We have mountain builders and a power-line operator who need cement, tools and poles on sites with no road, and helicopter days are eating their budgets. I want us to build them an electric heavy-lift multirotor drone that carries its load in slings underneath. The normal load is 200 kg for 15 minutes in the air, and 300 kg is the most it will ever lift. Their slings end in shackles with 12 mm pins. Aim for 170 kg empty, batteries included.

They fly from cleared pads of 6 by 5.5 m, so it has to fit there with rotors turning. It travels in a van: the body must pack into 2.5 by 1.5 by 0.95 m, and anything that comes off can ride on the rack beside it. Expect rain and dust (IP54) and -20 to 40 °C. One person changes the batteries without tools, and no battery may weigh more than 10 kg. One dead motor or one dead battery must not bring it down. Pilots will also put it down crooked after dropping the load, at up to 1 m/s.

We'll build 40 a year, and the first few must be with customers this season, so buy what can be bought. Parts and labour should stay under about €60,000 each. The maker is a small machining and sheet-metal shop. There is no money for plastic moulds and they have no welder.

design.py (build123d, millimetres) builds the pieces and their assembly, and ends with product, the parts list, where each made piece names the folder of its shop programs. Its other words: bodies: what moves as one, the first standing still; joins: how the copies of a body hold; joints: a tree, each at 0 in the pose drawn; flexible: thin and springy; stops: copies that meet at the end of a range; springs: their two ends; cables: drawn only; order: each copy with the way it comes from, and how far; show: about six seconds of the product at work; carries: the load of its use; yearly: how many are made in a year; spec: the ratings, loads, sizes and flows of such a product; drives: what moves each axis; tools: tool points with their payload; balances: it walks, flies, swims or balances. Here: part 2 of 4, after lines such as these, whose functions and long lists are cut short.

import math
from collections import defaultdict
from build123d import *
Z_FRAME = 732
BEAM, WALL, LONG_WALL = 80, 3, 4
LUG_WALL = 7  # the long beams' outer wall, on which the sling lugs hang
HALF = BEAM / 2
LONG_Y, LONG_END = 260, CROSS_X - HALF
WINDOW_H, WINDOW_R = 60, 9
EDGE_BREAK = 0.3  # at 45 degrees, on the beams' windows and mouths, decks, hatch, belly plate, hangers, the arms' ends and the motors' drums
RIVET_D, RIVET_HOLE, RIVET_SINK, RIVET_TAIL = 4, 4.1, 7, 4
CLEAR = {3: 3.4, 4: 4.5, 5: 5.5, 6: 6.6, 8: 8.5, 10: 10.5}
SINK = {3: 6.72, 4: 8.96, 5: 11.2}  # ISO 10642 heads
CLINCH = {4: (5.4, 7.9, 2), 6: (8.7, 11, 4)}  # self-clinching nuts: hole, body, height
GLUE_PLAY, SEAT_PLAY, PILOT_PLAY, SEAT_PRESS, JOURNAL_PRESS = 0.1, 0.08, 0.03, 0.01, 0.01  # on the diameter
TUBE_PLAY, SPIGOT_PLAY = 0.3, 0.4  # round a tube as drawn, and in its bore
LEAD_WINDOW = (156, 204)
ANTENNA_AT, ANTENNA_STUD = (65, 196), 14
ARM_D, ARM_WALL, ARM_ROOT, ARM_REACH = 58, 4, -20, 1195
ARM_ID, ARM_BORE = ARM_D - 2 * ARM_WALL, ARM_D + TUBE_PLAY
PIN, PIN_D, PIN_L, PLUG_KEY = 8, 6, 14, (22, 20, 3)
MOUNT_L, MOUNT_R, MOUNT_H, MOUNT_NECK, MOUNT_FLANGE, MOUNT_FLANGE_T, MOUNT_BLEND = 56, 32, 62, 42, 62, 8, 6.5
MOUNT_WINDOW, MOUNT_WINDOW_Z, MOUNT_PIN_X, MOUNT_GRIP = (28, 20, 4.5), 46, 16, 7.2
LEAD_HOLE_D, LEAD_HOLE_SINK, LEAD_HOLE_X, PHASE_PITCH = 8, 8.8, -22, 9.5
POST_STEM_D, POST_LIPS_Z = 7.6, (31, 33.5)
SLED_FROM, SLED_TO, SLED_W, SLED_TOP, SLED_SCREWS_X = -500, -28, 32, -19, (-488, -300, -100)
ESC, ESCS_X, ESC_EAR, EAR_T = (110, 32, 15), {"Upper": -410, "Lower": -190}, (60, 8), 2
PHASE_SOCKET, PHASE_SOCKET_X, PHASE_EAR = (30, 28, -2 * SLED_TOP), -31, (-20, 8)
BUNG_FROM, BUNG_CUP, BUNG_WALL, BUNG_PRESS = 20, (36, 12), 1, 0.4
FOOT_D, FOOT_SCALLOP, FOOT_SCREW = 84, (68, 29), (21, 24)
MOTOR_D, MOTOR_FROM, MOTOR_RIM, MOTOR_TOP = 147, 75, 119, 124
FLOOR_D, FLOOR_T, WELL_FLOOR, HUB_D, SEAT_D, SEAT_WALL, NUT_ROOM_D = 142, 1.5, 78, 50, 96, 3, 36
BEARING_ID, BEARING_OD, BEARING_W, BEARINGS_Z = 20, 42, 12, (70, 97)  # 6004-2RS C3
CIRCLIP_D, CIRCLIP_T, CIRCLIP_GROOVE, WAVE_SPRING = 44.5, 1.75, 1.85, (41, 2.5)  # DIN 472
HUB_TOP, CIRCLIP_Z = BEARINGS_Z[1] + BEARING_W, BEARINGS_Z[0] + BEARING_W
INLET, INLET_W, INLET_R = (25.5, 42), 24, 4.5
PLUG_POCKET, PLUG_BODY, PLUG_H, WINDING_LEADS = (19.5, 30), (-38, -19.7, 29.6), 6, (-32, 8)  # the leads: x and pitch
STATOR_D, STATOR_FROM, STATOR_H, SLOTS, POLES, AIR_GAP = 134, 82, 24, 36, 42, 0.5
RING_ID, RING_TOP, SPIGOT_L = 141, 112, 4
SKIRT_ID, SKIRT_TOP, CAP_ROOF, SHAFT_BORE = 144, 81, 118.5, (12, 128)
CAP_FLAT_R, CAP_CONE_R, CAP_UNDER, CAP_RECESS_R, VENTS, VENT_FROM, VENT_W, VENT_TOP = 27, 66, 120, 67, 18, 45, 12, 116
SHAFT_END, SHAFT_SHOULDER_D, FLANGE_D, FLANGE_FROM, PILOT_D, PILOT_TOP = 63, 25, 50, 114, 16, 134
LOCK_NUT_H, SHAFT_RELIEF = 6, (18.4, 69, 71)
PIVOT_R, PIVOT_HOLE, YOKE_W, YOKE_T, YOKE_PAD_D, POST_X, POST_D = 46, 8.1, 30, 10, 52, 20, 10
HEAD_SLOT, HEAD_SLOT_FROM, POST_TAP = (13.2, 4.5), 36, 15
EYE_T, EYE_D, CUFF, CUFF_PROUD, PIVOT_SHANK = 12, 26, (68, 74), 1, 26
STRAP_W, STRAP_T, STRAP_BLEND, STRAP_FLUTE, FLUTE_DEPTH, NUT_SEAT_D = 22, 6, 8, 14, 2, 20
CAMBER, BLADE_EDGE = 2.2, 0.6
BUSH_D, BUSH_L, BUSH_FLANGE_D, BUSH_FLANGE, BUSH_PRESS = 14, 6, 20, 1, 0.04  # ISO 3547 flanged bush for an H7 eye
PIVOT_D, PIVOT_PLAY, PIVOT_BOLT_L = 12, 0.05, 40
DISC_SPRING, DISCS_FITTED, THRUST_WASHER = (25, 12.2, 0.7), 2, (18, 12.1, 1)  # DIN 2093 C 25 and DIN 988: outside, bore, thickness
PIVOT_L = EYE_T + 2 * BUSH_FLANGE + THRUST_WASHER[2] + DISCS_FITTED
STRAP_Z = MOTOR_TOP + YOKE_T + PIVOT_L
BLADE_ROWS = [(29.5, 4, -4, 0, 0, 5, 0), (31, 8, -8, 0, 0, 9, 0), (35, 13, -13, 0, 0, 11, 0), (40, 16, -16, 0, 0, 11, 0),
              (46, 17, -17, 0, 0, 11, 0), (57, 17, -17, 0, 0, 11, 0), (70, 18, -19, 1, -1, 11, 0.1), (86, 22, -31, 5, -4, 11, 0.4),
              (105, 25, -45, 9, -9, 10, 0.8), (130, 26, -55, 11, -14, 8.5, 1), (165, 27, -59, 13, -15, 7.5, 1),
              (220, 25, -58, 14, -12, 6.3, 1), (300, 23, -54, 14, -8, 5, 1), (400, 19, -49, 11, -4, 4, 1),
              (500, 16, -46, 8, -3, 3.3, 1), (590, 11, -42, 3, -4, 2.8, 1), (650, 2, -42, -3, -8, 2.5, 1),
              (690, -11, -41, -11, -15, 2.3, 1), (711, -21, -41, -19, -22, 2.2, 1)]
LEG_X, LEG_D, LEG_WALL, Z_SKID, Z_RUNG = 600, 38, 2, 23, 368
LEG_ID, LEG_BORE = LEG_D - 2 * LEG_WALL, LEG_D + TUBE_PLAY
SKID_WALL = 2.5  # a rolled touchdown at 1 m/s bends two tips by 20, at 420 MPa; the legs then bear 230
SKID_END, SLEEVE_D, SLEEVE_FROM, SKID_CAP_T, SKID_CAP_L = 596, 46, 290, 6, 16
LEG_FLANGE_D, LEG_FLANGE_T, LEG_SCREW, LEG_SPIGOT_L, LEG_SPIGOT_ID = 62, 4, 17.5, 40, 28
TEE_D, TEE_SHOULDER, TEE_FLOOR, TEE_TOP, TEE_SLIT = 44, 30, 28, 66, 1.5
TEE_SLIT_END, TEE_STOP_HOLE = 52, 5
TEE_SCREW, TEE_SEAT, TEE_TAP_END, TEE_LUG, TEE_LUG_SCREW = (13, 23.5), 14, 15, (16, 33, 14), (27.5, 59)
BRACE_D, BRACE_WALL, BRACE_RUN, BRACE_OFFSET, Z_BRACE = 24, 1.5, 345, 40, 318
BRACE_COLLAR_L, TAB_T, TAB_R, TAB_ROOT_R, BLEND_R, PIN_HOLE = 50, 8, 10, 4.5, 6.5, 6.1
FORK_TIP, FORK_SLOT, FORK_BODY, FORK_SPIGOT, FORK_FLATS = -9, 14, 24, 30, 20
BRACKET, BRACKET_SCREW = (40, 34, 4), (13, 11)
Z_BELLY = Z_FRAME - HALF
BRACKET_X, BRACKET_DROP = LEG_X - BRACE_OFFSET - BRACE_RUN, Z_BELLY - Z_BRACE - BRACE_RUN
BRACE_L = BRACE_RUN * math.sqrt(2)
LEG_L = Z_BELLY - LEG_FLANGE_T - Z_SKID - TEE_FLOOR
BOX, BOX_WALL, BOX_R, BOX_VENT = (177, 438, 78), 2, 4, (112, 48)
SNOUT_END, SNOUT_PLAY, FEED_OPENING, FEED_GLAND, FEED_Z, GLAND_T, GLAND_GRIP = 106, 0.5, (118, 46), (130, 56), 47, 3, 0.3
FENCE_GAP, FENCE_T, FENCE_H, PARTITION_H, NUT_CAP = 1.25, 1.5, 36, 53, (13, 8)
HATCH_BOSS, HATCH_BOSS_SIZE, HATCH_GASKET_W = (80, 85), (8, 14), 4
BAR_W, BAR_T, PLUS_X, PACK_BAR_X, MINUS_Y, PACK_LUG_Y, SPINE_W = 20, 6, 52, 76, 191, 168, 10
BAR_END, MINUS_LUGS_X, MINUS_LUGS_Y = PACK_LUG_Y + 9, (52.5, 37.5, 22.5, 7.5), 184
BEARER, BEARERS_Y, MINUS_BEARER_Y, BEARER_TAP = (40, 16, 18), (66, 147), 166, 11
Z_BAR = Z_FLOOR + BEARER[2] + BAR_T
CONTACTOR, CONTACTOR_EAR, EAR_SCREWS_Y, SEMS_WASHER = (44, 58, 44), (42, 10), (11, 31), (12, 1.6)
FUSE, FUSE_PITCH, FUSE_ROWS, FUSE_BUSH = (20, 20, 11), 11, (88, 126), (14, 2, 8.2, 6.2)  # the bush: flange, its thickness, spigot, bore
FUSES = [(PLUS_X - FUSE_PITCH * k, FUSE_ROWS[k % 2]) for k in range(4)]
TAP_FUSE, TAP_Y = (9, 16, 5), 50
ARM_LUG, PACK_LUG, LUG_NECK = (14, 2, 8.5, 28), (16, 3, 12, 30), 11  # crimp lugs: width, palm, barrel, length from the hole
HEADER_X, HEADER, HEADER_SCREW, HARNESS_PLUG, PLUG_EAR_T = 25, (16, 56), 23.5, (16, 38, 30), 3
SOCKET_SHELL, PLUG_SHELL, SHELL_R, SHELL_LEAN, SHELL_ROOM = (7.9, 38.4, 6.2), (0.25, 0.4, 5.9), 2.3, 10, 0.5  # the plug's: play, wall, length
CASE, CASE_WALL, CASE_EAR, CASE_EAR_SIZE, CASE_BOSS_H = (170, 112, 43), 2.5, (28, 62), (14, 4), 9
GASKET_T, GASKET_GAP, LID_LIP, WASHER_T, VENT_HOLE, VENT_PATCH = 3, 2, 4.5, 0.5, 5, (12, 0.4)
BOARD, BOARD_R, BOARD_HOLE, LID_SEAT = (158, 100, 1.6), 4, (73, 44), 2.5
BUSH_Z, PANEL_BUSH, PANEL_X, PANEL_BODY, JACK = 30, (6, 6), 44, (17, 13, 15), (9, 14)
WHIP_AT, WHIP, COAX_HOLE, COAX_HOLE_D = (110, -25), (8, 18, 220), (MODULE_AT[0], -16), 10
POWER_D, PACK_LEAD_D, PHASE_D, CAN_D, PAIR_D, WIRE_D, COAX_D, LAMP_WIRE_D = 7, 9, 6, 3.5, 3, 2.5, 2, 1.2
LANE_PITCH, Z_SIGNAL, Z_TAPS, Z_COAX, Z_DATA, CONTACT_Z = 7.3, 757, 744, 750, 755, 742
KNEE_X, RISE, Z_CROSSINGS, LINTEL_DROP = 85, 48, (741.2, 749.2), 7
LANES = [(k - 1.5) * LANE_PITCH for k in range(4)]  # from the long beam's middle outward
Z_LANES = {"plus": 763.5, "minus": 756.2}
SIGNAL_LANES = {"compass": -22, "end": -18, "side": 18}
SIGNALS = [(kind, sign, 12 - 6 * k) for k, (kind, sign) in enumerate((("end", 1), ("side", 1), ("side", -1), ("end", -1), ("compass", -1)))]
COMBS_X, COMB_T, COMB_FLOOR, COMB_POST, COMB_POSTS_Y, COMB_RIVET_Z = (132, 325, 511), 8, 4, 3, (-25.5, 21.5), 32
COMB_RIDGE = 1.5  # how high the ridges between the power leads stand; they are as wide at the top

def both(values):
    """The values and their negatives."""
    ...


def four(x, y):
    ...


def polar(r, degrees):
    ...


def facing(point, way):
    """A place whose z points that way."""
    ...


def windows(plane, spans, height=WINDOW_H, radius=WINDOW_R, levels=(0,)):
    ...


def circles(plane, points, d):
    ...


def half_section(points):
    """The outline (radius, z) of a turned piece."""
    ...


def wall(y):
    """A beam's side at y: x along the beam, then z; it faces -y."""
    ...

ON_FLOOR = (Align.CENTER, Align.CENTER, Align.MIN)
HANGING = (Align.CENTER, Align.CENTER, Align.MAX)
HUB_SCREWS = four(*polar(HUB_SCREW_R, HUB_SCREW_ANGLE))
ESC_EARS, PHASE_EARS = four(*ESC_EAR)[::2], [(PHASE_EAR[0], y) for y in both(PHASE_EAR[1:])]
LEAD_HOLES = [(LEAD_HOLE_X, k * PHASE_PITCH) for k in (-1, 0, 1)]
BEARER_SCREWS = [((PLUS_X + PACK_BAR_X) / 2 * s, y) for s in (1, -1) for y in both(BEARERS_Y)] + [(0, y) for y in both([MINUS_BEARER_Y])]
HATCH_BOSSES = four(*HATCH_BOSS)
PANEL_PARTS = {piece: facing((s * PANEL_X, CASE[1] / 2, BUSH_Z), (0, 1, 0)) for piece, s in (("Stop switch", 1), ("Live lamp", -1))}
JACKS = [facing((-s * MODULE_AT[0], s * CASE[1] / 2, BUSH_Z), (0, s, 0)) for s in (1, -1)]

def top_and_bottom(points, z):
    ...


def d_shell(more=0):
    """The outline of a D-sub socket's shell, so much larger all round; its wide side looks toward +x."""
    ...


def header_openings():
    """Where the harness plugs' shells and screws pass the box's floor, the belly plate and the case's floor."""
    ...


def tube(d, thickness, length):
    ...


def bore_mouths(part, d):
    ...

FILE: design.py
def make_motor_mount():
    width, height, radius = MOUNT_WINDOW
    with BuildPart() as mount:
        with BuildSketch(Plane.YZ) as section:
            Circle(MOUNT_R)
            Rectangle(MOUNT_NECK, 2 * MOUNT_H)
            with Locations([(0, z) for z in both([MOUNT_H - MOUNT_FLANGE_T / 2])]):
                Rectangle(MOUNT_FLANGE, MOUNT_FLANGE_T)
            fillet([v for v in section.vertices() if abs(abs(v.X) - MOUNT_NECK / 2) < 0.01 and abs(v.Y) < MOUNT_R], 20)
            fillet([v for v in section.vertices() if abs(abs(v.X) - MOUNT_NECK / 2) < 0.01 and abs(v.Y) > MOUNT_H - MOUNT_FLANGE_T - 0.01], MOUNT_BLEND)
            with Locations([(0, z) for z in both([MOUNT_WINDOW_Z])]):
                RectangleRounded(width, height, radius, mode=Mode.SUBTRACT)
            Circle(ARM_BORE / 2, mode=Mode.SUBTRACT)
        extrude(amount=MOUNT_L / 2, both=True)
        chamfer(bore_mouths(mount.part, ARM_BORE), 0.5)
        with Locations(top_and_bottom(LEAD_HOLES, MOUNT_H)):
            CounterSinkHole(LEAD_HOLE_D / 2, LEAD_HOLE_SINK / 2, MOUNT_H - ARM_D / 4, 90)
        with Locations(top_and_bottom(four(*FOOT_SCREW), MOUNT_H)):
            Hole(2.5, 2 * MOUNT_FLANGE_T)
        with Locations(MOUNT_RIVETS):
            CounterSinkHole(RIVET_HOLE / 2, RIVET_SINK / 2, 6, 90)
    return mount.part


MOUNT_RIVETS = [facing((x, s * MOUNT_R, 0), (0, s, 0)) for x in both([MOUNT_PIN_X]) for s in (1, -1)]
SLED_HOLES = [(at + x, y) for at in ESCS_X.values() for x, y in ESC_EARS] + [(PHASE_SOCKET_X + x, y) for x, y in PHASE_EARS]


def make_controller_sled():
    """Carries an arm's two speed controllers and spreads their 210 W over half a metre of tube, which lies in the rotors' wash: 42 K of rise.
    It goes in clear of the wall, its round back spread with heat paste, and is then screwed down on it"""
    with BuildPart() as sled:
        with BuildSketch(Plane.YZ.offset(SLED_FROM)):
            Circle(ARM_ID / 2)
            with Locations((0, SLED_TOP)):
                Rectangle(SLED_W, ARM_ID, align=(Align.CENTER, Align.MAX), mode=Mode.INTERSECT)
        extrude(amount=SLED_TO - SLED_FROM)
        extrude(circles(Plane.XY, SLED_HOLES, 3), -ARM_D, mode=Mode.SUBTRACT)
        extrude(circles(Plane.XY, [(x, 0) for x in SLED_SCREWS_X], 4), -ARM_D, mode=Mode.SUBTRACT)
    return sled.part


def make_speed_controller():
    """A potted unit that two screws hold on the sled."""
    with BuildPart() as unit:
        Box(*ESC, align=ON_FLOOR)
        fillet(unit.edges().filter_by(Axis.X).group_by(Axis.Z)[-1], 3)
        with BuildSketch():
            RectangleRounded(2 * ESC_EAR[0] + 10, ESC[1], 3)
            with Locations(ESC_EARS):
                Circle(CLEAR[3] / 2, mode=Mode.SUBTRACT)
        extrude(amount=EAR_T)
    return unit.part


def make_phase_socket():
    """Overhangs the sled's end, in line with the lead holes: each motor plugs straight into it as it is set on the mount. Its contacts float"""
    _, width, height = PHASE_SOCKET
    with BuildPart() as socket:
        Box(*PHASE_SOCKET, align=ON_FLOOR)
        with BuildSketch():
            with Locations((PHASE_EAR[0] / 2, 0)):
                RectangleRounded(10 - PHASE_EAR[0], width, 3)
            with Locations(PHASE_EARS):
                Circle(CLEAR[3] / 2, mode=Mode.SUBTRACT)
        extrude(amount=EAR_T)
        with Locations([Pos(-PHASE_SOCKET_X, 0, height / 2) * spot for spot in top_and_bottom(LEAD_HOLES, height / 2)]):
            CounterSinkHole(PIN_D / 2 + 0.05, PIN_D / 2 + 1, PIN_L + 1, 90)
    return socket.part


def make_phase_plug():
    """Ends the winding's three leads, and is shut in between the motor's foot and the mount. The two lips of each stem seal its hole; they are drawn squeezed"""
    (x0, x1, width), stem, pin, shoulder = PLUG_BODY, POST_STEM_D / 2, PIN_D / 2, 0.5 - SLED_TOP
    tip = shoulder - PIN_L
    lips = [corner for z in POST_LIPS_Z for corner in ((stem, z), (LEAD_HOLE_D / 2, z + 1), (stem, z + 1.2))]
    with BuildPart() as post:
        revolve(half_section([(0, tip), (pin - 1, tip), (pin, tip + 1), (pin, shoulder), (stem, shoulder), *lips, (stem, MOUNT_H), (0, MOUNT_H)]), Axis.Z)
    with BuildPart() as plug:
        extrude(windows(Plane.XY.offset(MOUNT_H), [(x0, x1)], width, INLET_R), PLUG_H)
        with Locations(LEAD_HOLES):
            add(post.part)
    return plug.part


def make_tube_bung():
    """A thin cup with two sealing lips; it is pulled out by the tab in its middle. z runs outward from the rotor's axis"""
    lip, end, (cup, depth) = (ARM_ID + BUNG_PRESS) / 2, MOUNT_L / 2 - 2, BUNG_CUP
    skirt, floor, t = ARM_ID / 2 - 1, BUNG_FROM - depth, BUNG_WALL
    with BuildPart() as bung:
        revolve(half_section([
            (0, floor), (cup / 2, floor), (cup / 2, BUNG_FROM), (skirt, BUNG_FROM), (lip, BUNG_FROM + 2), (skirt, BUNG_FROM + 2), (skirt, end - 2), (lip, end),
            (skirt - t, end), (skirt - t, BUNG_FROM + t), (cup / 2 - t, BUNG_FROM + t), (cup / 2 - t, floor + t), (0, floor + t)]), Axis.Z)
        with Locations((0, 0, floor)):
            Box(2 * t, cup / 2, end - floor, align=ON_FLOOR)
        with Locations(facing((0, 0, end - 6), (1, 0, 0))):
            Cylinder(3, 2 * t, mode=Mode.SUBTRACT)
    return bung.part


# ======== Motors ========

def inlets(plane):
    """Four windows between the foot's lobes."""
    with BuildSketch(plane) as sketch:
        with PolarLocations(sum(INLET) / 2, 4):
            RectangleRounded(INLET[1] - INLET[0], INLET_W, INLET_R)
    return sketch.sketch


def plug_pocket(plane):
    return windows(plane, [(-INLET[1], -PLUG_POCKET[0])], PLUG_POCKET[1], INLET_R)


def make_motor_base():
    """Cooling air comes in between the lobes of the foot and rises through the well inside the stator; the phase plug lies in one inlet,
    walled off from the shaft's nut. The lower bearing is shut in between shoulder and circlip, the upper is a light fit and slides"""
    floor, seat_top, land = MOTOR_FROM + FLOOR_T, STATOR_FROM + STATOR_H, NUT_ROOM_D / 2
    seat, bore, groove = (SEAT_D - SEAT_PLAY) / 2, (BEARING_OD - SEAT_PRESS) / 2, CIRCLIP_Z + CIRCLIP_GROOVE
    with BuildPart() as base:
        revolve(half_section([
            (land, MOUNT_H), (FOOT_D / 2, MOUNT_H), (FOOT_D / 2, MOTOR_FROM), (FLOOR_D / 2, MOTOR_FROM), (FLOOR_D / 2, floor),
            (SEAT_D / 2 + 2, floor), (SEAT_D / 2 + 2, STATOR_FROM), (seat, STATOR_FROM), (seat, seat_top - 0.5), (seat - 0.5, seat_top),
            (SEAT_D / 2 - SEAT_WALL, seat_top), (SEAT_D / 2 - SEAT_WALL, WELL_FLOOR), (HUB_D / 2, WELL_FLOOR), (HUB_D / 2, HUB_TOP),
            (bore + 0.5, HUB_TOP), (bore, HUB_TOP - 0.5), (bore, groove), (CIRCLIP_D / 2, groove), (CIRCLIP_D / 2, CIRCLIP_Z), (bore, CIRCLIP_Z),
            (bore, BEARINGS_Z[0]), (land, BEARINGS_Z[0])]), Axis.Z)
        with BuildSketch(Plane.XY.offset(MOUNT_H)):
            with PolarLocations(FOOT_SCALLOP[0], 4):
                Circle(FOOT_SCALLOP[1])
        extrude(amount=MOTOR_FROM - MOUNT_H, mode=Mode.SUBTRACT)
        extrude(inlets(Plane.XY.offset(MOUNT_H)), WELL_FLOOR - MOUNT_H, mode=Mode.SUBTRACT)
        extrude(plug_pocket(Plane.XY.offset(MOUNT_H)), PLUG_H, mode=Mode.SUBTRACT)
        extrude(circles(Plane.XY, four(*FOOT_SCREW), CLEAR[5]), WELL_FLOOR, mode=Mode.SUBTRACT)
    return base.part


def make_stator():
    """The laminated core: a yoke and 36 teeth with shoes"""
    with BuildPart() as core:
        with BuildSketch(Plane.XY.offset(STATOR_FROM)):
            Circle(SEAT_D / 2 + 4)
            with PolarLocations(SEAT_D / 2, SLOTS):
                Rectangle((STATOR_D - SEAT_D) / 2 - 1, 4.4, align=(Align.MIN, Align.CENTER))
            with PolarLocations(STATOR_D / 2 - 1, SLOTS):
                Rectangle(1.7, 9)
            Circle(SEAT_D / 2, mode=Mode.SUBTRACT)
        extrude(amount=STATOR_H)
    return core.part


def make_winding():
    """A coil on each tooth, and the terminal bridge from which the phase leads drop"""
    inner, middle, top = SEAT_D / 2 + 4.5, STATOR_FROM + STATOR_H / 2, STATOR_FROM + STATOR_H
    with BuildPart() as winding:
        with BuildSketch(*(Plane(origin=(*polar(inner, a), middle), x_dir=(*polar(1, a + 90), 0), z_dir=(*polar(1, a), 0)) for a in range(0, 360, 360 // SLOTS))):
            SlotOverall(STATOR_H + 8, 9.6, rotation=90)
            Rectangle(4.5, STATOR_H, mode=Mode.SUBTRACT)
        extrude(amount=12)
        with Locations((-(inner + 30) / 2, 0, top + 1)):
            Box(inner - 24, INLET_W, 3.5, align=ON_FLOOR)
    return winding.part


def make_magnet_ring():
    """42 magnets on their carrier"""
    inner = STATOR_D / 2 + AIR_GAP
    with BuildPart() as magnets:
        with BuildSketch(Plane.XY.offset(STATOR_FROM)):
            Circle((RING_ID - GLUE_PLAY) / 2)
            Circle(inner, mode=Mode.SUBTRACT)
            with PolarLocations(inner, POLES):
                Rectangle(4.6, 1.8, mode=Mode.SUBTRACT)
        extrude(amount=STATOR_H)
    return magnets.part


def make_rotor_ring():
    """The magnets' back iron, and the motor's drum; below the magnets it is only a skirt."""
    with BuildPart() as ring:
        extrude(circles(Plane.XY.offset(MOTOR_FROM), [(0, 0)], MOTOR_D), RING_TOP - MOTOR_FROM)
        Hole(RING_ID / 2)
        chamfer(bore_mouths(ring.part, RING_ID).sort_by(Axis.Z)[-1], 0.4)
        extrude(circles(Plane.XY.offset(MOTOR_FROM), [(0, 0)], SKIRT_ID), SKIRT_TOP - MOTOR_FROM, mode=Mode.SUBTRACT)
        chamfer([*bore_mouths(ring.part, MOTOR_D), bore_mouths(ring.part, SKIRT_ID).sort_by(Axis.Z)[0]], EDGE_BREAK)
    return ring.part


def make_bell_cap():
    """Closed on top. The channels in its underside are a fan, which draws air over the coils' heads and throws it, and any water, out at the rim."""
    spigot, under = (RING_ID - SEAT_PLAY) / 2, RING_TOP - SPIGOT_L
    with BuildPart() as cap:
        revolve(half_section([
            (PILOT_D / 2, CAP_UNDER), (CAP_FLAT_R, CAP_UNDER), (VENT_FROM, CAP_ROOF), (VENT_FROM, RING_TOP), (CAP_RECESS_R, RING_TOP), (CAP_RECESS_R, under),
            (spigot - 0.5, under), (spigot, under + 0.5), (spigot, RING_TOP), (MOTOR_D / 2, RING_TOP), (MOTOR_D / 2, MOTOR_RIM - 1), (MOTOR_D / 2 - 1, MOTOR_RIM),
            (CAP_CONE_R, MOTOR_RIM), (CAP_FLAT_R, MOTOR_TOP), (PILOT_D / 2, MOTOR_TOP)]), Axis.Z)
        extrude(circles(Plane.XY, HUB_SCREWS, CLEAR[5]), MOTOR_TOP, mode=Mode.SUBTRACT)
        with BuildSketch(Plane.XY.offset(under)):
            with PolarLocations(VENT_FROM - VENT_W / 2, VENTS):
                Rectangle(MOTOR_D / 4, VENT_W, align=(Align.MIN, Align.CENTER))
        extrude(amount=VENT_TOP - under, mode=Mode.SUBTRACT)
    return cap.part


def make_motor_shaft():
    """Hollow, and shut at the top. The lower end is threaded M20 x 1 for a KM4 nut; bell and hub are screwed to the flange"""
    crest, journal = BEARING_ID / 2, (BEARING_ID + JOURNAL_PRESS) / 2
    pilot, (relief, relief_from, relief_to) = (PILOT_D - PILOT_PLAY) / 2, SHAFT_RELIEF
    with BuildPart() as shaft:
        revolve(half_section([
            (0, SHAFT_END), (crest - 0.8, SHAFT_END), (crest, SHAFT_END + 0.8), (crest, relief_from), (relief / 2, relief_from),
            (relief / 2, relief_to), (journal, relief_to), (journal, HUB_TOP), (SHAFT_SHOULDER_D / 2, HUB_TOP), (SHAFT_SHOULDER_D / 2, FLANGE_FROM),
            (FLANGE_D / 2, FLANGE_FROM), (FLANGE_D / 2, CAP_UNDER), (pilot, CAP_UNDER), (pilot, PILOT_TOP - 1), (pilot - 1, PILOT_TOP), (0, PILOT_TOP)]), Axis.Z)
        extrude(circles(Plane.XY, [(0, 0)], SHAFT_BORE[0]), SHAFT_BORE[1], mode=Mode.SUBTRACT)
        extrude(circles(Plane.XY.offset(FLANGE_FROM), HUB_SCREWS, 5), CAP_UNDER - FLANGE_FROM, mode=Mode.SUBTRACT)
    return shaft.part


SPACER_L, SPACER_ID = BEARINGS_Z[1] - BEARINGS_Z[0] - BEARING_W, BEARING_ID + 0.1


def make_bearing_spacer():
    return tube(SHAFT_SHOULDER_D, (SHAFT_SHOULDER_D - SPACER_ID) / 2, SPACER_L)


def make_circlip():
    with BuildPart() as clip:
        add(tube(CIRCLIP_D, 4, CIRCLIP_T))
        with Locations((CIRCLIP_D / 2, 0)):
            Box(12, 10, 4 * CIRCLIP_T, mode=Mode.SUBTRACT)
    return clip.part


def make_wave_spring():
    """Stands on the circlip and preloads the bearings through the upper outer ring. Its waves are left out"""
    return tube(*WAVE_SPRING, SPACER_L - CIRCLIP_T)


def make_inner_ring():
    return tube(27, (27 - BEARING_ID) / 2, BEARING_W)


def make_outer_ring():
    return tube(BEARING_OD, 7.2, BEARING_W)


def make_lock_nut():
    with BuildPart() as nut:
        revolve(half_section([(10, 0), (16, 0), (16, LOCK_NUT_H - 1.7), (13, LOCK_NUT_H), (10, LOCK_NUT_H)]), Axis.Z)
        with PolarLocations(16, 4):
            Box(4, 4, 3 * LOCK_NUT_H, mode=Mode.SUBTRACT)
    return nut.part


# ======== Propellers ========

PIVOTS, POSTS = ([(x, 0) for x in both([r])] for r in (PIVOT_R, POST_X))


def make_hub_yoke():
    """With the strap screwed to its posts and bolted to the pivot sleeves it is one closed frame. Slots underneath hold the bolts' heads from turning."""
    with BuildPart() as yoke:
        with BuildSketch() as plan:
            Circle(YOKE_PAD_D / 2)
            SlotCenterToCenter(2 * PIVOT_R, YOKE_W)
            fillet([v for v in plan.vertices() if abs(v.X) < YOKE_PAD_D / 2 and abs(abs(v.Y) - YOKE_W / 2) < 0.01], 8)
        extrude(amount=YOKE_T)
        extrude(circles(Plane.XY.offset(YOKE_T), POSTS, POST_D), PIVOT_L)
        with Locations([(*post, STRAP_Z - MOTOR_TOP) for post in POSTS]):
            Hole(2.5, POST_TAP)
        with BuildSketch():
            with PolarLocations(HEAD_SLOT_FROM + YOKE_W / 2, 2):
                SlotOverall(YOKE_W, HEAD_SLOT[0])
        extrude(amount=HEAD_SLOT[1], mode=Mode.SUBTRACT)
        for points, d in (([(0, 0)], PILOT_D), (HUB_SCREWS, CLEAR[5]), (PIVOTS, PIVOT_HOLE)):
            extrude(circles(Plane.XY, points, d), YOKE_T, mode=Mode.SUBTRACT)
    return yoke.part


def dog_bone(width, end):
    """A waist between two round ends at the pivots."""
    with BuildSketch() as plan:
        Rectangle(2 * PIVOT_R, width)
        with Locations(PIVOTS):
            Circle(end / 2)
        fillet([v for v in plan.vertices() if abs(abs(v.Y) - width / 2) < 0.01], STRAP_BLEND)
    return plan.sketch


def make_hub_strap():
    """Fluted on top, which leaves a rib along each edge."""
    with BuildPart() as strap:
        extrude(dog_bone(STRAP_W, YOKE_W), STRAP_T)
        extrude(Pos(0, 0, STRAP_T) * dog_bone(STRAP_FLUTE, NUT_SEAT_D), -FLUTE_DEPTH, mode=Mode.SUBTRACT)
        extrude(circles(Plane.XY, PIVOTS, PIVOT_HOLE), STRAP_T, mode=Mode.SUBTRACT)
        with Locations([(*post, STRAP_T - FLUTE_DEPTH) for post in POSTS]):
            CounterSinkHole(CLEAR[5] / 2, SINK[5] / 2, STRAP_T, 90)
    return strap.part


def make_pivot_sleeve():
    """The blade swings on it, and it takes the bolt's full preload. Its length sets the disc springs"""
    with BuildPart() as sleeve:
        add(tube(PIVOT_D, (PIVOT_D - PIVOT_HOLE) / 2, PIVOT_L))
        chamfer(bore_mouths(sleeve.part, PIVOT_D), 0.3)
    return sleeve.part


def make_disc_springs():
    """Two, rim to rim, 3.2 high when free. Over the 0.7 by which eye and bushes scatter they press with 440 to 610 N, which holds a blade with about 0.9 N m"""
    (outer, inner), t, top = (v / 2 for v in DISC_SPRING[:2]), DISC_SPRING[2], DISCS_FITTED
    with BuildPart() as discs:
        revolve(half_section([(inner, 0), (outer, top / 2 - t), (outer, top / 2 + t), (inner, top), (inner, top - t), (outer - 0.5, top / 2), (inner, t)]), Axis.Z)
    return discs.part


def make_thrust_washer():
    outside, bore, thickness = THRUST_WASHER
    return tube(outside, (outside - bore) / 2, thickness)


def make_blade_bush():
    with BuildPart() as bush:
        bore, back, end, rim = (PIVOT_D + PIVOT_PLAY) / 2, (BUSH_D + BUSH_PRESS) / 2, BUSH_FLANGE - BUSH_L, BUSH_FLANGE_D / 2
        revolve(half_section([(bore, end), (back - 0.3, end), (back, end + 0.6), (back, 0), (rim, 0), (rim, BUSH_FLANGE), (bore, BUSH_FLANGE)]), Axis.Z)
    return bush.part


def blade_section(row, belly, lower):
    """One section across the blade. An upper blade leads with its straight edge, a lower one, which hangs upside down, with its belly."""
    r, y0, y1, z0, z1, thickness, foil = row
    chord = y0 - y1
    nose = min(BLADE_EDGE / 2, chord / 21)
    rim = [(nose * (1 - math.cos(turn)) / chord, math.sin(turn), turn / math.pi / 20) for turn in (0, math.pi / 6, math.pi / 3, math.pi / 2)]
    half = rim + [(nose / chord + (0.5 - nose / chord) * share, 1, at) for share, at in ((0.03, 0.04), (0.1, 0.075), (0.25, 0.15), (0.55, 0.3))]
    stations = [*half, (0.5, 1, 0.5), *((1 - f, edge, 1 - at) for f, edge, at in half[::-1])]

    def point(f, edge, side):
        swell = 2 * math.sqrt(f * (1 - f)) * (foil * (1.41 - 1.07 * (1 - f if lower else f)) + (1 - foil) * (1 + 0.35 * (1 - 2 * f) ** 2))
        camber = CAMBER * foil * thickness * f * (1 - f) * (-1 if lower else 1)
        return Vector(r - PIVOT_R, -belly * (y0 - chord * f), z0 + (z1 - z0) * f + camber + side * (edge * nose + swell * (thickness / 2 - nose)))

    def curve(side):
        points, at = [point(f, edge, side) for f, edge, _ in stations], [at for *_, at in stations]
        ways = [Vector(0, 0, way * side * abs((point(f, edge, 1) - point(f, edge, -1)).Z) / 2 / at[1]) for way, (f, edge, _) in ((1, stations[1]), (-1, stations[-2]))]
        return Edge.make_spline(points, ways, parameters=at, scale=False)

    return Face(Wire([curve(1), curve(-1)]))


def blade_cuff(belly, lower):
    """The raised band where the root runs into the aerofoil."""
    rows = []
    for r in CUFF:
        before, after = next((a, b) for a, b in zip(BLADE_ROWS, BLADE_ROWS[1:]) if a[0] <= r < b[0])
        _, y0, y1, z0, z1, thickness, foil = (u + (v - u) * (r - before[0]) / (after[0] - before[0]) for u, v in zip(before, after))
        rows.append((r, y0 + CUFF_PROUD, y1 - CUFF_PROUD, z0, z1, thickness + 2 * CUFF_PROUD, foil))
    return [blade_section(row, belly, lower) for row in rows]


def make_blade(belly, lower):
    """Hot-pressed carbon and epoxy, bought in balanced pairs; at 2700 rpm it pulls 5.4 kN. The pivot is the origin; belly: the side of y on which the blade is wide."""
    with BuildPart() as blade:
        loft([blade_section(row, belly, lower) for row in BLADE_ROWS])
        loft(blade_cuff(belly, lower))
        Cylinder(EYE_D / 2, EYE_T)
        Hole(BUSH_D / 2, EYE_T)
    return blade.part


def make_upper_blade_ccw():
    return make_blade(-1, False)


def make_upper_blade_cw():
    return make_blade(1, False)


def make_lower_blade_cw():
    return make_blade(1, True)


def make_lower_blade_ccw():
    return make_blade(-1, True)


# ======== Landing gear ========

RUNG_L, SLEEVE_L, BRACE_TUBE_L = 2 * (LONG_Y - TEE_FLOOR), SKID_END - SLEEVE_FROM, round(BRACE_L - 2 * FORK_BODY - 0.1, 1)


def make_leg():
    return tube(LEG_D, LEG_WALL, LEG_L)


def make_rung():
    return tube(LEG_D, LEG_WALL, RUNG_L)


def make_skid():
    return tube(LEG_D, SKID_WALL, 2 * SKID_END)


def make_skid_sleeve():
    return tube(SLEEVE_D, (SLEEVE_D - LEG_D) / 2, SLEEVE_L)


def make_brace():
    return tube(BRACE_D, BRACE_WALL, BRACE_TUBE_L)


def make_skid_cap():
    head, spigot = SLEEVE_D / 2, (LEG_D - SPIGOT_PLAY) / 2 - SKID_WALL
    with BuildPart() as cap:
        revolve(half_section([(0, -SKID_CAP_L), (spigot - 1, -SKID_CAP_L), (spigot, 1 - SKID_CAP_L), (spigot, 0), (head, 0), (head, SKID_CAP_T - 1), (head - 1, SKID_CAP_T), (0, SKID_CAP_T)]), Axis.Z)
    return cap.part


def make_leg_flange():
    """Screwed under the long beam, with its spigot (+z) bonded into the leg."""
    spigot, bore, end = (LEG_ID - SPIGOT_PLAY) / 2, LEG_SPIGOT_ID / 2, LEG_FLANGE_T + LEG_SPIGOT_L
    with BuildPart() as flange:
        revolve(half_section([(bore, 0), (LEG_FLANGE_D / 2, 0), (LEG_FLANGE_D / 2, LEG_FLANGE_T), (spigot, LEG_FLANGE_T), (spigot, end - 1), (spigot - 1, end), (bore, end)]), Axis.Z)
        extrude(circles(Plane.XY, four(LEG_SCREW, LEG_SCREW), CLEAR[4]), LEG_FLANGE_T, mode=Mode.SUBTRACT)
    return flange.part


TEE_SCREWS = [(y, TEE_SCREW[1]) for y in both(TEE_SCREW[:1])]

def tee_mouth():
    """The branch with its lug, seen along the branch."""
    lug_w, lug_reach, _ = TEE_LUG
    with BuildSketch() as mouth:
        Circle(TEE_D / 2 - 0.5)
        Rectangle(lug_w, lug_reach, align=(Align.CENTER, Align.MIN))
        fillet([v for v in mouth.vertices() if abs(abs(v.X) - lug_w / 2) < 0.01 and v.Y < TEE_D / 2], BLEND_R)
    return mouth.sketch


def make_tee():
    """One tube runs through along y, another stands in the branch; three screws across the slit clamp both.
    Opposite the lug the slit ends in a hole, so that the branch's mouth is a closed band, which the tube cannot pry open."""
    with BuildPart() as tee:
        with BuildSketch(Plane.XZ):
            Circle(TEE_D / 2)
            Rectangle(TEE_D, TEE_SHOULDER, align=(Align.CENTER, Align.MIN))
        extrude(amount=TEE_D / 2, both=True)
        extrude(Pos(0, 0, TEE_SHOULDER) * tee_mouth(), TEE_TOP - TEE_SHOULDER)
        extrude(circles(Plane.XZ, [(0, 0)], LEG_BORE), TEE_D, both=True, mode=Mode.SUBTRACT)
        extrude(circles(Plane.XY.offset(TEE_FLOOR), [(0, 0)], LEG_BORE), TEE_TOP, mode=Mode.SUBTRACT)
        with Locations((0, TEE_D / 2, TEE_SHOULDER)):
            Box(TEE_D, TEE_D, TEE_TOP - TEE_LUG[2] - TEE_SHOULDER, align=(Align.CENTER, Align.MIN, Align.MIN), mode=Mode.SUBTRACT)
        Box(TEE_SLIT, 2 * TEE_TOP, TEE_SLIT_END, align=ON_FLOOR, mode=Mode.SUBTRACT)
        Box(TEE_SLIT, TEE_TOP, TEE_TOP, align=(Align.CENTER, Align.MIN, Align.MIN), mode=Mode.SUBTRACT)
        extrude(circles(Plane.XZ, [(0, TEE_SLIT_END)], TEE_STOP_HOLE), TEE_D, mode=Mode.SUBTRACT)
        extrude(circles(Plane.YZ, [*TEE_SCREWS, TEE_LUG_SCREW], CLEAR[4]), TEE_D, mode=Mode.SUBTRACT)
        extrude(circles(Plane.YZ, [*TEE_SCREWS, TEE_LUG_SCREW], 4), -TEE_TAP_END, mode=Mode.SUBTRACT)
        extrude(circles(Plane.YZ.offset(TEE_SEAT), TEE_SCREWS, 7.5), TEE_D, mode=Mode.SUBTRACT)
    return tee.part


COLLAR_TOP = Z_RUNG - TEE_D / 2 - Z_BRACE


def collar_plan():
    with BuildSketch() as plan:
        Circle(TEE_D / 2)
        Rectangle(BRACE_OFFSET + TAB_R, TAB_T, align=(Align.MIN, Align.CENTER))
        fillet([v for v in plan.vertices() if abs(abs(v.Y) - TAB_T / 2) < 0.01 and v.X < TEE_D / 2], BLEND_R)
    return plan.sketch


def make_brace_collar():
    """Bonded on the leg under the rung's tee; the brace's pin is at z = 0."""
    with BuildPart() as collar:
        extrude(Pos(0, 0, COLLAR_TOP) * collar_plan(), -BRACE_COLLAR_L)
        Hole(LEG_BORE / 2)
        with BuildSketch(Plane.XZ) as waste:
            with Locations((TEE_D / 2, 0)):
                Rectangle(BRACE_OFFSET, 2 * BRACE_COLLAR_L, align=(Align.MIN, Align.CENTER))
            SlotCenterToCenter(2 * BRACE_OFFSET, 2 * TAB_R, mode=Mode.SUBTRACT)
            fillet([v for v in waste.vertices() if abs(v.X - TEE_D / 2) < 0.01 and abs(abs(v.Y) - TAB_R) < 0.01], TAB_ROOT_R)
            with Locations((BRACE_OFFSET, 0)):
                Circle(PIN_HOLE / 2)
        extrude(amount=2 * TAB_T, both=True, mode=Mode.SUBTRACT)
    return collar.part


def make_brace_bracket():
    """Screwed under the long beam, with its tab (+z) down."""
    with BuildPart() as bracket:
        with BuildSketch():
            RectangleRounded(*BRACKET[:2], 3)
            with Locations(four(*BRACKET_SCREW)):
                Circle(CLEAR[4] / 2, mode=Mode.SUBTRACT)
        extrude(amount=BRACKET[2])
        with BuildSketch(Plane.XZ):
            Rectangle(2 * TAB_R, BRACKET_DROP, align=(Align.CENTER, Align.MIN))
            with Locations((0, BRACKET_DROP)):
                Circle(TAB_R)
                Circle(PIN_HOLE / 2, mode=Mode.SUBTRACT)
        extrude(amount=TAB_T / 2, both=True)
    return bracket.part


def make_brace_fork():
    """Its pin lies along y at the origin; the spigot is bonded into the brace."""
    body, spigot, end = BRACE_D / 2, BRACE_D / 2 - BRACE_WALL - SPIGOT_PLAY / 2, FORK_BODY + FORK_SPIGOT
    with BuildPart() as fork:
        revolve(half_section([(0, FORK_TIP), (body - 2, FORK_TIP), (body, FORK_TIP + 2), (body, FORK_BODY), (spigot, FORK_BODY), (spigot, end - 1), (spigot - 1, end), (0, end)]), Axis.Z)
        with Locations((0, 0, FORK_SLOT)):
            Box(2 * BRACE_D, TAB_T + 0.2, BRACE_D, align=HANGING, mode=Mode.SUBTRACT)
            with Locations([(0, y, 0) for y in both([FORK_FLATS / 2 + 2])]):
                Box(2 * BRACE_D, 4, BRACE_D, align=HANGING, mode=Mode.SUBTRACT)
        extrude(circles(Plane.XZ, [(0, 0)], PIN_HOLE), BRACE_D, both=True, mode=Mode.SUBTRACT)
    return fork.part


# ======== Electrical bay ========

def make_grommet(window, plate):
    """Lines a window that leads pass."""
    width = window[1] - window[0]
    with BuildPart() as grommet:
        for z, height, lip in ((-0.5, 0.5, 1.5), (0, plate, 0), (plate, 0.5, 1.5)):
            with BuildSketch(Plane.XY.offset(z)):
                RectangleRounded(width + 2 * lip, WINDOW_H + 2 * lip, WINDOW_R + lip)
                RectangleRounded(width - 2, WINDOW_H - 2, WINDOW_R - 1, mode=Mode.SUBTRACT)
            extrude(amount=height)
    return grommet.part


def make_lead_comb():
    """Lifted under the leads until its posts meet the long beam's roof, and riveted to the outer wall; drawn about the beam's middle."""
    roof, side, lane = HALF - LONG_WALL, HALF - LUG_WALL, Z_LANES["minus"] - Z_FRAME
    under, corner = lane - POWER_D / 2 - COMB_FLOOR, (Align.CENTER, Align.MIN)
    with BuildPart() as comb:
        with BuildSketch(Plane.YZ):
            with Locations((COMB_POSTS_Y[0], under)):
                Rectangle(side - COMB_POSTS_Y[0], lane - under, align=Align.MIN)
            with Locations([(y, under) for y in (*COMB_POSTS_Y, side - COMB_POST / 2)]):
                Rectangle(COMB_POST, roof - under, align=corner)
            with Locations([(y, lane) for y in LANES]):
                Circle(POWER_D / 2, mode=Mode.SUBTRACT)
            with Locations((0, under + COMB_FLOOR + COMB_RIDGE)):
                Rectangle(LANES[-1] - LANES[0], POWER_D, align=corner, mode=Mode.SUBTRACT)
            with Locations([(y, Z_SIGNAL - Z_FRAME) for y in SIGNAL_LANES.values()]):
                Circle(CAN_D / 2, mode=Mode.SUBTRACT)
        extrude(amount=COMB_T / 2, both=True)
        with Locations(facing((0, side, COMB_RIVET_Z), (0, 1, 0))):
            Hole(RIVET_HOLE / 2, 2 * COMB_POST)
    return comb.part


BEARER_TAPS_X = both([(PACK_BAR_X - PLUS_X) / 2])
# The holes of each bar: for clinch nuts, for the screws into the bearers, and for tap fuses
PACK_BAR_HOLES = [(0, y) for y in (*both([PACK_LUG_Y]), *EAR_SCREWS_Y)], [(0, y) for y in both(BEARERS_Y)], [(0, TAP_Y)]
PLUS_HOLES = [(x, s * y) for x, y in FUSES for s in (1, -1)] + [(PLUS_X, y) for y in EAR_SCREWS_Y], [(PLUS_X, y) for y in both(BEARERS_Y)], [(PLUS_X, TAP_Y)]
MINUS_HOLES = ([(x, y) for x in both(MINUS_LUGS_X) for y in both([MINUS_LUGS_Y])] + four(PACK_BAR_X, MINUS_Y),
               four(BEARER_TAPS_X[1], MINUS_BEARER_Y), [(0, y) for y in both([TAP_Y])])


def make_bar_bearer():
    """Each carries one pole only, and its screw from below clamps the box's floor on the belly plate."""
    with BuildPart() as bearer:
        Box(*BEARER, align=ON_FLOOR)
        with Locations([(x, 0, BEARER[2]) for x in BEARER_TAPS_X] + [facing((0, 0, 0), (0, 0, -1))]):
            Hole(2, BEARER_TAP)
    return bearer.part


def copper_bar(plan, holes):
    """Steel clinch nuts underneath take the terminal screws, so that no thread in the copper holds a power joint."""
    with BuildPart() as bar:
        extrude(plan, -BAR_T)
        for points, d in zip(holes, (CLINCH[6][0], CLEAR[4], 4)):
            extrude(circles(Plane.XY, points, d), -BAR_T, mode=Mode.SUBTRACT)
    return bar.part


def make_bus_bar():
    """Joins four packs to their contactor, which it feeds from both ends."""
    with BuildSketch() as plan:
        Rectangle(BAR_W, 2 * BAR_END)
    return copper_bar(plan.sketch, PACK_BAR_HOLES)


def make_plus_plate():
    """Leads from the contactor to four fuses at each side of the craft; drawn about the craft's middle."""
    left, (near, far) = FUSES[-1][0] - FUSE[0] / 2, FUSE_ROWS
    with BuildSketch() as plan:
        with Locations((PLUS_X, 0)):
            Rectangle(BAR_W, 2 * BEARERS_Y[1] + BEARER[1])
        with Locations([(left, y) for y in both([(near + far) / 2])]):
            Rectangle(PLUS_X - left, far - near + FUSE[1], align=(Align.MIN, Align.CENTER))
        fillet(plan.vertices(), 2)
    return copper_bar(plan.sketch, PLUS_HOLES)


def minus_plan():
    """A spine, and at each end a tab for the bearer, a row for the arms' lugs and two pads for the packs' lugs."""
    near, far = MINUS_LUGS_Y - BAR_W / 2, MINUS_Y + BAR_W / 2
    with BuildSketch() as plan:
        Rectangle(SPINE_W, 2 * MINUS_Y)
        for y, width, depth in ((MINUS_BEARER_Y, *BEARER[:2]), ((near + far) / 2, 2 * (MINUS_LUGS_X[0] + MINUS_LUGS_X[-1]), far - near), (MINUS_Y, 2 * PACK_BAR_X + BAR_W, BAR_W)):
            with Locations((0, y), (0, -y)):
                Rectangle(width, depth)
    return plan.sketch


def make_minus_plate():
    """Common to both buses. The packs' current enters and leaves by the two rows; the spine only evens them out."""
    with BuildSketch() as plan:
        add(minus_plan())
        fillet(plan.vertices(), 2)
    return copper_bar(plan.sketch, MINUS_HOLES)


def lug_axis(size):
    return size[2] / 2 + 0.25


Z_MINUS_LEAD, Z_PACK_LUGS = Z_BAR + lug_axis(ARM_LUG), Z_BAR + PACK_LUG[1]
Z_PLUS_LEAD, DATA_Y, SNOUT_Y = Z_MINUS_LEAD + FUSE[2], (PACK_LUG_Y + MINUS_Y) / 2, sum(LEAD_WINDOW) / 2


def snout_section(plane, less):
    """A deck beam's lead window, so much smaller all round."""
    with BuildSketch(plane) as section:
        RectangleRounded(LEAD_WINDOW[1] - LEAD_WINDOW[0] - 2 * less, WINDOW_H - 2 * less, WINDOW_R - less)
    return section.sketch


def make_power_box():
    """One of two like halves, bonded at y = 0; drawn about the belly plate's top. Its snouts house the pack lugs inside the deck beams. A fence runs
    between the minus plate and all that is plus, and rises to a partition between the packs' terminals. The bars warm it by up to 50 K in a flight."""
    (width, length, height), t, (boss, boss_h), (cap, cap_h) = BOX, BOX_WALL, HATCH_BOSS_SIZE, NUT_CAP
    snout, bosses, caps = Plane((0, SNOUT_Y, HALF), x_dir=(0, 1, 0), z_dir=(1, 0, 0)), HATCH_BOSSES[:2], four(*CASE_EAR)[:2]
    partition_y, sill, top = MINUS_Y - BAR_W / 2 - FENCE_GAP, HALF - WINDOW_H / 2 + t, height + GASKET_GAP
    with BuildSketch() as fence:
        add(offset(minus_plan(), FENCE_GAP + FENCE_T, kind=Kind.INTERSECTION, mode=Mode.PRIVATE))
        add(offset(minus_plan(), FENCE_GAP, kind=Kind.INTERSECTION, mode=Mode.PRIVATE), mode=Mode.SUBTRACT)
        Rectangle(width - t, 2 * partition_y, mode=Mode.INTERSECT)
    with BuildPart() as box:
        with BuildSketch():
            RectangleRounded(width, length, BOX_R)
        extrude(amount=height)
        extrude(snout_section(snout, SNOUT_PLAY), SNOUT_END, both=True)
        with BuildSketch(Plane.XY.offset(t)):
            RectangleRounded(width - 2 * t, length - 2 * t, BOX_R - t)
        extrude(amount=height, mode=Mode.SUBTRACT)
        extrude(snout_section(snout, SNOUT_PLAY + t), SNOUT_END - t, both=True, mode=Mode.SUBTRACT)
        extrude(snout_section(snout, SNOUT_PLAY + 2 * t), SNOUT_END, both=True, mode=Mode.SUBTRACT)
        extrude(windows(wall(length / 2), [both([FEED_OPENING[0] / 2])], FEED_OPENING[1], BOX_R, [FEED_Z]), t, mode=Mode.SUBTRACT)
        extrude(fence.sketch, FENCE_H)
        with Locations([(x, partition_y, sill) for x in both([(PLUS_X + BAR_W / 2 + SNOUT_END) / 2])]):
            Box(SNOUT_END - PLUS_X - BAR_W / 2, FENCE_T, PARTITION_H - sill, align=(Align.CENTER, Align.MAX, Align.MIN))
        with Locations([(x, y, top - boss_h) for x, y in bosses]):
            Cylinder(boss / 2, boss_h, align=ON_FLOOR)
        with Locations([(x, HATCH_BOSS[1], top - boss_h) for x in both([(HATCH_BOSS[0] + width / 2) / 2])]):
            Box(width / 2 - HATCH_BOSS[0], boss - t, boss_h - GASKET_T - 1, align=ON_FLOOR)
        with Locations([(x, y, top) for x, y in bosses]):
            Hole(2, 7)
        extrude(circles(Plane.XY, caps, cap), cap_h)
        extrude(circles(Plane.XY, caps, cap - 2 * t), cap_h - t, mode=Mode.SUBTRACT)
        extrude(circles(Plane.XY, BEARER_SCREWS, CLEAR[4]), t, mode=Mode.SUBTRACT)
        extrude(header_openings(), t, mode=Mode.SUBTRACT)
        extrude(circles(Plane.YZ.offset(width / 2), [BOX_VENT], VENT_HOLE), -t, mode=Mode.SUBTRACT)
        split(bisect_by=Plane.XZ, keep=Keep.BOTTOM)
    return box.part


def gland_plate(outline, leads):
    """Each lead (x, y, diameter) is drawn through a hole that is a little smaller, before its lug is crimped on."""
    with BuildPart() as gland:
        with BuildSketch():
            add(outline)
            for x, y, d in leads:
                with Locations((x, y)):
                    Circle((d - GLAND_GRIP) / 2, mode=Mode.SUBTRACT)
        extrude(amount=GLAND_T)
    return gland.part


def make_feed_gland():
    """Shuts the box's end round the sixteen power leads and five signal leads of a long beam."""
    leads = [(x, Z_MINUS_LEAD, POWER_D) for x in both(MINUS_LUGS_X)] + [(s * x, Z_PLUS_LEAD, POWER_D) for x, _ in FUSES[:2] for s in (1, -1)]
    leads += [(-s * x, z, POWER_D) for x, _ in FUSES[2:] for s, z in zip((1, -1), Z_CROSSINGS)]
    leads += [(x, Z_SIGNAL, PAIR_D if kind == "compass" else CAN_D) for kind, _, x in SIGNALS]
    return gland_plate(RectangleRounded(*FEED_GLAND, BOX_R), [(x, z - Z_BELLY - FEED_Z, d) for x, z, d in leads])


def make_snout_gland():
    """Shuts a snout round the four power leads and the data lead of two packs."""
    leads = [(y, Z_PACK_LUGS + z, PACK_LEAD_D) for y in (PACK_LUG_Y, MINUS_Y) for z in both([lug_axis(PACK_LUG)])] + [(DATA_Y, Z_DATA, PAIR_D)]
    return gland_plate(snout_section(Plane.XY, SNOUT_PLAY), [(y - SNOUT_Y, z - Z_FRAME, d) for y, z, d in leads])


def make_hatch_gasket():
    """The box's rim presses it in by a third."""
    with BuildPart() as gasket:
        with BuildSketch():
            RectangleRounded(BOX[0], BOX[1], BOX_R)
            RectangleRounded(BOX[0] - 2 * HATCH_GASKET_W, BOX[1] - 2 * HATCH_GASKET_W, 1, mode=Mode.SUBTRACT)
        extrude(amount=GASKET_T)
    return gasket.part


def make_crimp_lug(width, palm, barrel, length, screw=6):
    """It points along x. The crimp and its sleeve are left out"""
    with BuildPart() as lug:
        with BuildSketch():
            Circle(width / 2)
            Rectangle(LUG_NECK + palm, width, align=(Align.MIN, Align.CENTER))
            Circle(CLEAR[screw] / 2, mode=Mode.SUBTRACT)
        extrude(amount=palm)
        extrude(circles(Plane.YZ.offset(LUG_NECK), [(0, lug_axis((width, palm, barrel)))], barrel), length - LUG_NECK)
    return lug.part


def make_arm_fuse():
    """Its underside lies on the plus plate, and the lead's lug on its top."""
    with BuildPart() as fuse:
        Box(*FUSE, align=ON_FLOOR)
        fillet(fuse.edges().filter_by(Axis.Z), 2)
        Hole(CLEAR[8] / 2)
    return fuse.part


def make_fuse_bush():
    """A top hat that keeps the screw and its washer off lug and fuse, so that all current passes the fuse."""
    flange, thickness, spigot, bore = FUSE_BUSH
    end = 0.5 - ARM_LUG[1] - FUSE[2]
    with BuildPart() as bush:
        revolve(half_section([(bore / 2, end), (spigot / 2, end), (spigot / 2, 0), (flange / 2, 0), (flange / 2, thickness), (bore / 2, thickness)]), Axis.Z)
    return bush.part


def make_tap_fuse():
    """Screwed into a bar, it guards a thin lead from where that begins."""
    d, height, stud = TAP_FUSE
    with BuildPart() as fuse:
        with BuildSketch():
            RegularPolygon(d / 2, 6, major_radius=False)
        extrude(amount=4)
        revolve(half_section([(0, -stud), (1.6, -stud), (2, 0.4 - stud), (2, 0), (d / 2 - 0.5, 0), (d / 2 - 0.5, height), (0, height)]), Axis.Z)
    return fuse.part


EAR_SCREWS = [(x, y) for x in (PLUS_X, PACK_BAR_X) for y in EAR_SCREWS_Y]
CONTACTOR_X = (PLUS_X + PACK_BAR_X) / 2


def make_contactor():
    """Bridges a pack bar and a plus plate with its two ears, each with two screws and 800 mm2 of contact; drawn about the craft's middle."""
    with BuildPart() as contactor:
        with Locations((CONTACTOR_X, -CONTACTOR[1] / 2, 0)):
            Box(*CONTACTOR, align=ON_FLOOR)
        fillet(contactor.edges().filter_by(Axis.Z).group_by(Axis.Y)[0], 5)
        with BuildSketch():
            with Locations((PLUS_X, 0), (PACK_BAR_X, 0)):
                Rectangle(BAR_W, CONTACTOR_EAR[0], align=(Align.CENTER, Align.MIN))
            with Locations(EAR_SCREWS):
                Circle(CLEAR[6] / 2, mode=Mode.SUBTRACT)
        extrude(amount=CONTACTOR_EAR[1])
    return contactor.part


def make_harness_header():
    """Stands on the back of the hub board. Its gasket seals on the case's floor at z = 0. Its contacts are left out"""
    with BuildPart() as header:
        with BuildSketch():
            RectangleRounded(*HEADER, 1)
            with Locations([(0, y) for y in both([HEADER_SCREW])]):
                Circle(1.5, mode=Mode.SUBTRACT)
        extrude(amount=CASE_WALL - CASE_BOSS_H)
        extrude(d_shell(), SOCKET_SHELL[2])
    return header.part


def make_harness_plug():
    """Its flange seals on the box's floor, and its shell goes 5.6 over the header's. Its two screws draw the header up against the case's floor."""
    play, thickness, length = PLUG_SHELL
    with BuildPart() as plug:
        Box(*HARNESS_PLUG, align=ON_FLOOR)
        fillet(plug.edges().filter_by(Axis.Z), 2)
        with BuildSketch():
            RectangleRounded(*HEADER, 1)
            with Locations([(0, y) for y in both([HEADER_SCREW])]):
                Circle(CLEAR[3] / 2, mode=Mode.SUBTRACT)
        extrude(amount=PLUG_EAR_T)
        extrude(d_shell(play + thickness), length, dir=(0, 0, -1))
        extrude(d_shell(play), length, dir=(0, 0, -1), mode=Mode.SUBTRACT)
    return plug.part


def make_avionics_case():
    """No lead passes its walls: with two plugs, two antenna leads and four screws out, it comes off the belly as one unit."""
    (length, width, height), (ear, thickness) = CASE, CASE_EAR_SIZE
    with BuildPart() as case:
        with BuildSketch():
            RectangleRounded(length, width, 8)
        extrude(amount=height - GASKET_GAP)
        with BuildSketch():
            with Locations([(x, 0) for x in both(CASE_EAR[:1])]):
                SlotCenterToCenter(2 * CASE_EAR[1], ear, rotation=90)
            with Locations(four(*CASE_EAR)):
                Circle(CLEAR[4] / 2, mode=Mode.SUBTRACT)
        extrude(amount=thickness)
        with BuildSketch(Plane.XY.offset(CASE_WALL)):
            RectangleRounded(length - 2 * CASE_WALL, width - 2 * CASE_WALL, 8 - CASE_WALL)
        extrude(amount=height, mode=Mode.SUBTRACT)
        extrude(header_openings(), CASE_WALL, mode=Mode.SUBTRACT)
        extrude(circles(Plane.XY, four(*BOARD_HOLE), 9), CASE_BOSS_H)
        with Locations([(x, y, CASE_BOSS_H) for x, y in four(*BOARD_HOLE)]):
            Hole(2, 5.5)
        with Locations([*PANEL_PARTS.values(), *JACKS]):
            Hole(PANEL_BUSH[0] / 2 + 0.2, CASE_WALL)
    return case.part


def make_lid_gasket():
    length, width, _ = CASE
    with BuildPart() as gasket:
        with BuildSketch():
            RectangleRounded(length + 1, width + 1, 8.5)
            RectangleRounded(length - 2 * CASE_WALL, width - 2 * CASE_WALL, 8 - CASE_WALL, mode=Mode.SUBTRACT)
        extrude(amount=GASKET_T)
    return gasket.part


def make_avionics_lid():
    """Its four pillars clamp the board on the case's bosses, and so squeeze the gasket by a third. The barometers breathe through the hole in its middle."""
    length, width, height = CASE
    with BuildPart() as lid:
        with BuildSketch():
            RectangleRounded(length, width, 8)
        extrude(amount=CASE_WALL)
        with BuildSketch():
            RectangleRounded(length - 2 * CASE_WALL - 0.6, width - 2 * CASE_WALL - 0.6, 5.2)
            RectangleRounded(length - 4 * CASE_WALL, width - 4 * CASE_WALL, 3, mode=Mode.SUBTRACT)
        extrude(amount=-LID_LIP)
        extrude(circles(Plane.XY, four(*BOARD_HOLE), 7.5), CASE_BOSS_H + BOARD[2] - height)
        extrude(circles(Plane.XY, four(*BOARD_HOLE), 11), -LID_SEAT - CASE_WALL)
        with Locations([(x, y, CASE_WALL) for x, y in four(*BOARD_HOLE)]):
            CounterBoreHole(CLEAR[3] / 2, 3.8, CASE_WALL + LID_SEAT)
        Hole(VENT_HOLE / 2)
    return lid.part


def make_vent_membrane():
    with BuildPart() as patch:
        Cylinder(VENT_PATCH[0] / 2, VENT_PATCH[1], align=HANGING)
    return patch.part


def make_hub_board():
    with BuildPart() as board:
        with BuildSketch():
            RectangleRounded(*BOARD[:2], BOARD_R)
            with Locations(four(*BOARD_HOLE)):
                Circle(1.6, mode=Mode.SUBTRACT)
        extrude(amount=BOARD[2])
    return board.part


def make_module(length, width, height):
    with BuildPart() as module:
        Box(length, width, height, align=ON_FLOOR)
        fillet(module.edges().filter_by(Axis.Z), 2)
    return module.part


def make_panel_part(tip):
    """Its body lies behind the case's wall and its bush passes it; tip: the outline of what stands on the bush."""
    r, length = PANEL_BUSH[0] / 2, PANEL_BUSH[1]
    with BuildPart() as unit:
        with Locations((0, 0, -CASE_WALL)):
            Box(*PANEL_BODY, align=HANGING)
        revolve(half_section([(0, -CASE_WALL), (r, -CASE_WALL), (r, length), *((u, length + v) for u, v in tip)]), Axis.Z)
    return unit.part


def make_stop_switch():
    return make_panel_part([(1.4, 0), (1.6, 9), (0, 9)])


def make_live_lamp():
    return make_panel_part([(2.5, 0), (2.5, 2), (1.5, 3.5), (0, 4)])


def make_antenna_jack():
    """Its bush passes the case's wall from outside. It is drawn as one with the lead's plug"""
    (d, length), r = JACK, PANEL_BUSH[0] / 2
    with BuildPart() as jack:
        revolve(half_section([(0, -CASE_WALL - PANEL_BUSH[1]), (r, -CASE_WALL - PANEL_BUSH[1]), (r, 0), (d / 2, 0), (d / 2, length - 4), (COAX_D, length), (0, length)]), Axis.Z)
    return jack.part


def make_whip_antenna():
    """Its stud passes the cross beam's floor; the whip runs along z."""
    d, foot, length = WHIP
    with BuildPart() as whip:
        revolve(half_section([(0, -ANTENNA_STUD), (5, -ANTENNA_STUD), (5, 0), (foot / 2, 0), (foot / 2, d), (d / 2, 3 * d), (d / 2, length), (0, length)]), Axis.Z)
        fillet(whip.edges().group_by(Axis.Z)[-1], 3)
    return whip.part


def make_coax_grommet():
    """Slit, so that it goes round a lead that has its plugs on; the slit is left out"""
    bore, waist = COAX_D / 2, COAX_HOLE_D / 2
    flange, barb, nose = waist + 1, waist + 0.4, LONG_WALL + 1
    with BuildPart() as grommet:
        revolve(half_section([(bore, -1), (flange, -1), (flange, 0), (waist, 0), (waist, LONG_WALL), (barb, LONG_WALL), (waist - 1, nose), (bore, nose)]), Axis.Z)
    return grommet.part


# ======== Standard parts ========

def make_screw(standard, d, length):
    with BuildPart() as screw:
        shank = [(0, -length), (0.4 * d, -length), (d / 2, 0.1 * d - length)]
        if standard == "ISO10642":
            top, head = 0, [(d / 2, (d - SINK[d]) / 2), (SINK[d] / 2, 0)]
        elif standard == "ISO7380":
            r, top = {3: 2.85, 4: 3.8, 6: 5.25, 8: 7}[d], 0.55 * d
            head = [(d / 2, 0), (r, 0), (r, 0.15 * top), (0.8 * r, 0.65 * top), (0.45 * r, top)]
        else:
            r, top = {3: 2.75, 4: 3.5, 5: 4.25, 6: 5}[d], d
            head = [(d / 2, 0), (r, 0), (r, 0.9 * top), (0.9 * r, top)]
        revolve(half_section([*shank, *head, (0, top)]), Axis.Z)
        with BuildSketch(Plane.XY.offset(top)):
            RegularPolygon(0.31 * d, 6, major_radius=False)
        extrude(amount=-0.35 * d, mode=Mode.SUBTRACT)
    return screw.part


def make_terminal_screw(length):
    """M6, with a captive conical spring washer."""
    with BuildPart() as screw:
        add(Pos(0, 0, SEMS_WASHER[1]) * make_screw("ISO7380", 6, length + SEMS_WASHER[1]))
        Cylinder(SEMS_WASHER[0] / 2, SEMS_WASHER[1], align=ON_FLOOR)
    return screw.part


def make_set_screw(d, length):
    with BuildPart() as screw:
        revolve(half_section([(0, -length), (0.4 * d, -length), (d / 2, 0.1 * d - length), (d / 2, 0), (0, 0)]), Axis.Z)
        with BuildSketch():
            RegularPolygon(d / 4, 6, major_radius=False)
        extrude(amount=-d / 2, mode=Mode.SUBTRACT)
    return screw.part


def make_hex_bolt(d, flats, height, length):
    with BuildPart() as bolt:
        with BuildSketch():
            RegularPolygon(flats / 2, 6, major_radius=False)
        extrude(amount=height)
        revolve(half_section([(0, -length), (0.4 * d, -length), (d / 2, 0.1 * d - length), (d / 2, 0), (0, 0)]), Axis.Z)
    return bolt.part


def make_nut(d, flats, height):
    with BuildPart() as nut:
        with BuildSketch():
            RegularPolygon(flats / 2, 6, major_radius=False)
            Circle(d / 2, mode=Mode.SUBTRACT)
        extrude(amount=height)
    return nut.part


def make_rivet(grip, d=RIVET_D, sink=None):
    """A blind rivet as set, with a domed head or, sunk to that diameter, a flush one."""
    r = d / 2
    head = [(0, 0), (sink / 2, 0), (r, r - sink / 2)] if sink else [(0, 0.3 * d), (r, 0.25 * d), (d, 0.08 * d), (d, 0), (r, 0)]
    with BuildPart() as rivet:
        revolve(half_section([*head, (r, -grip), (1.5 * r, -grip), (1.5 * r, -grip - r), (r, -grip - RIVET_TAIL), (0, -grip - RIVET_TAIL)]), Axis.Z)
    return rivet.part
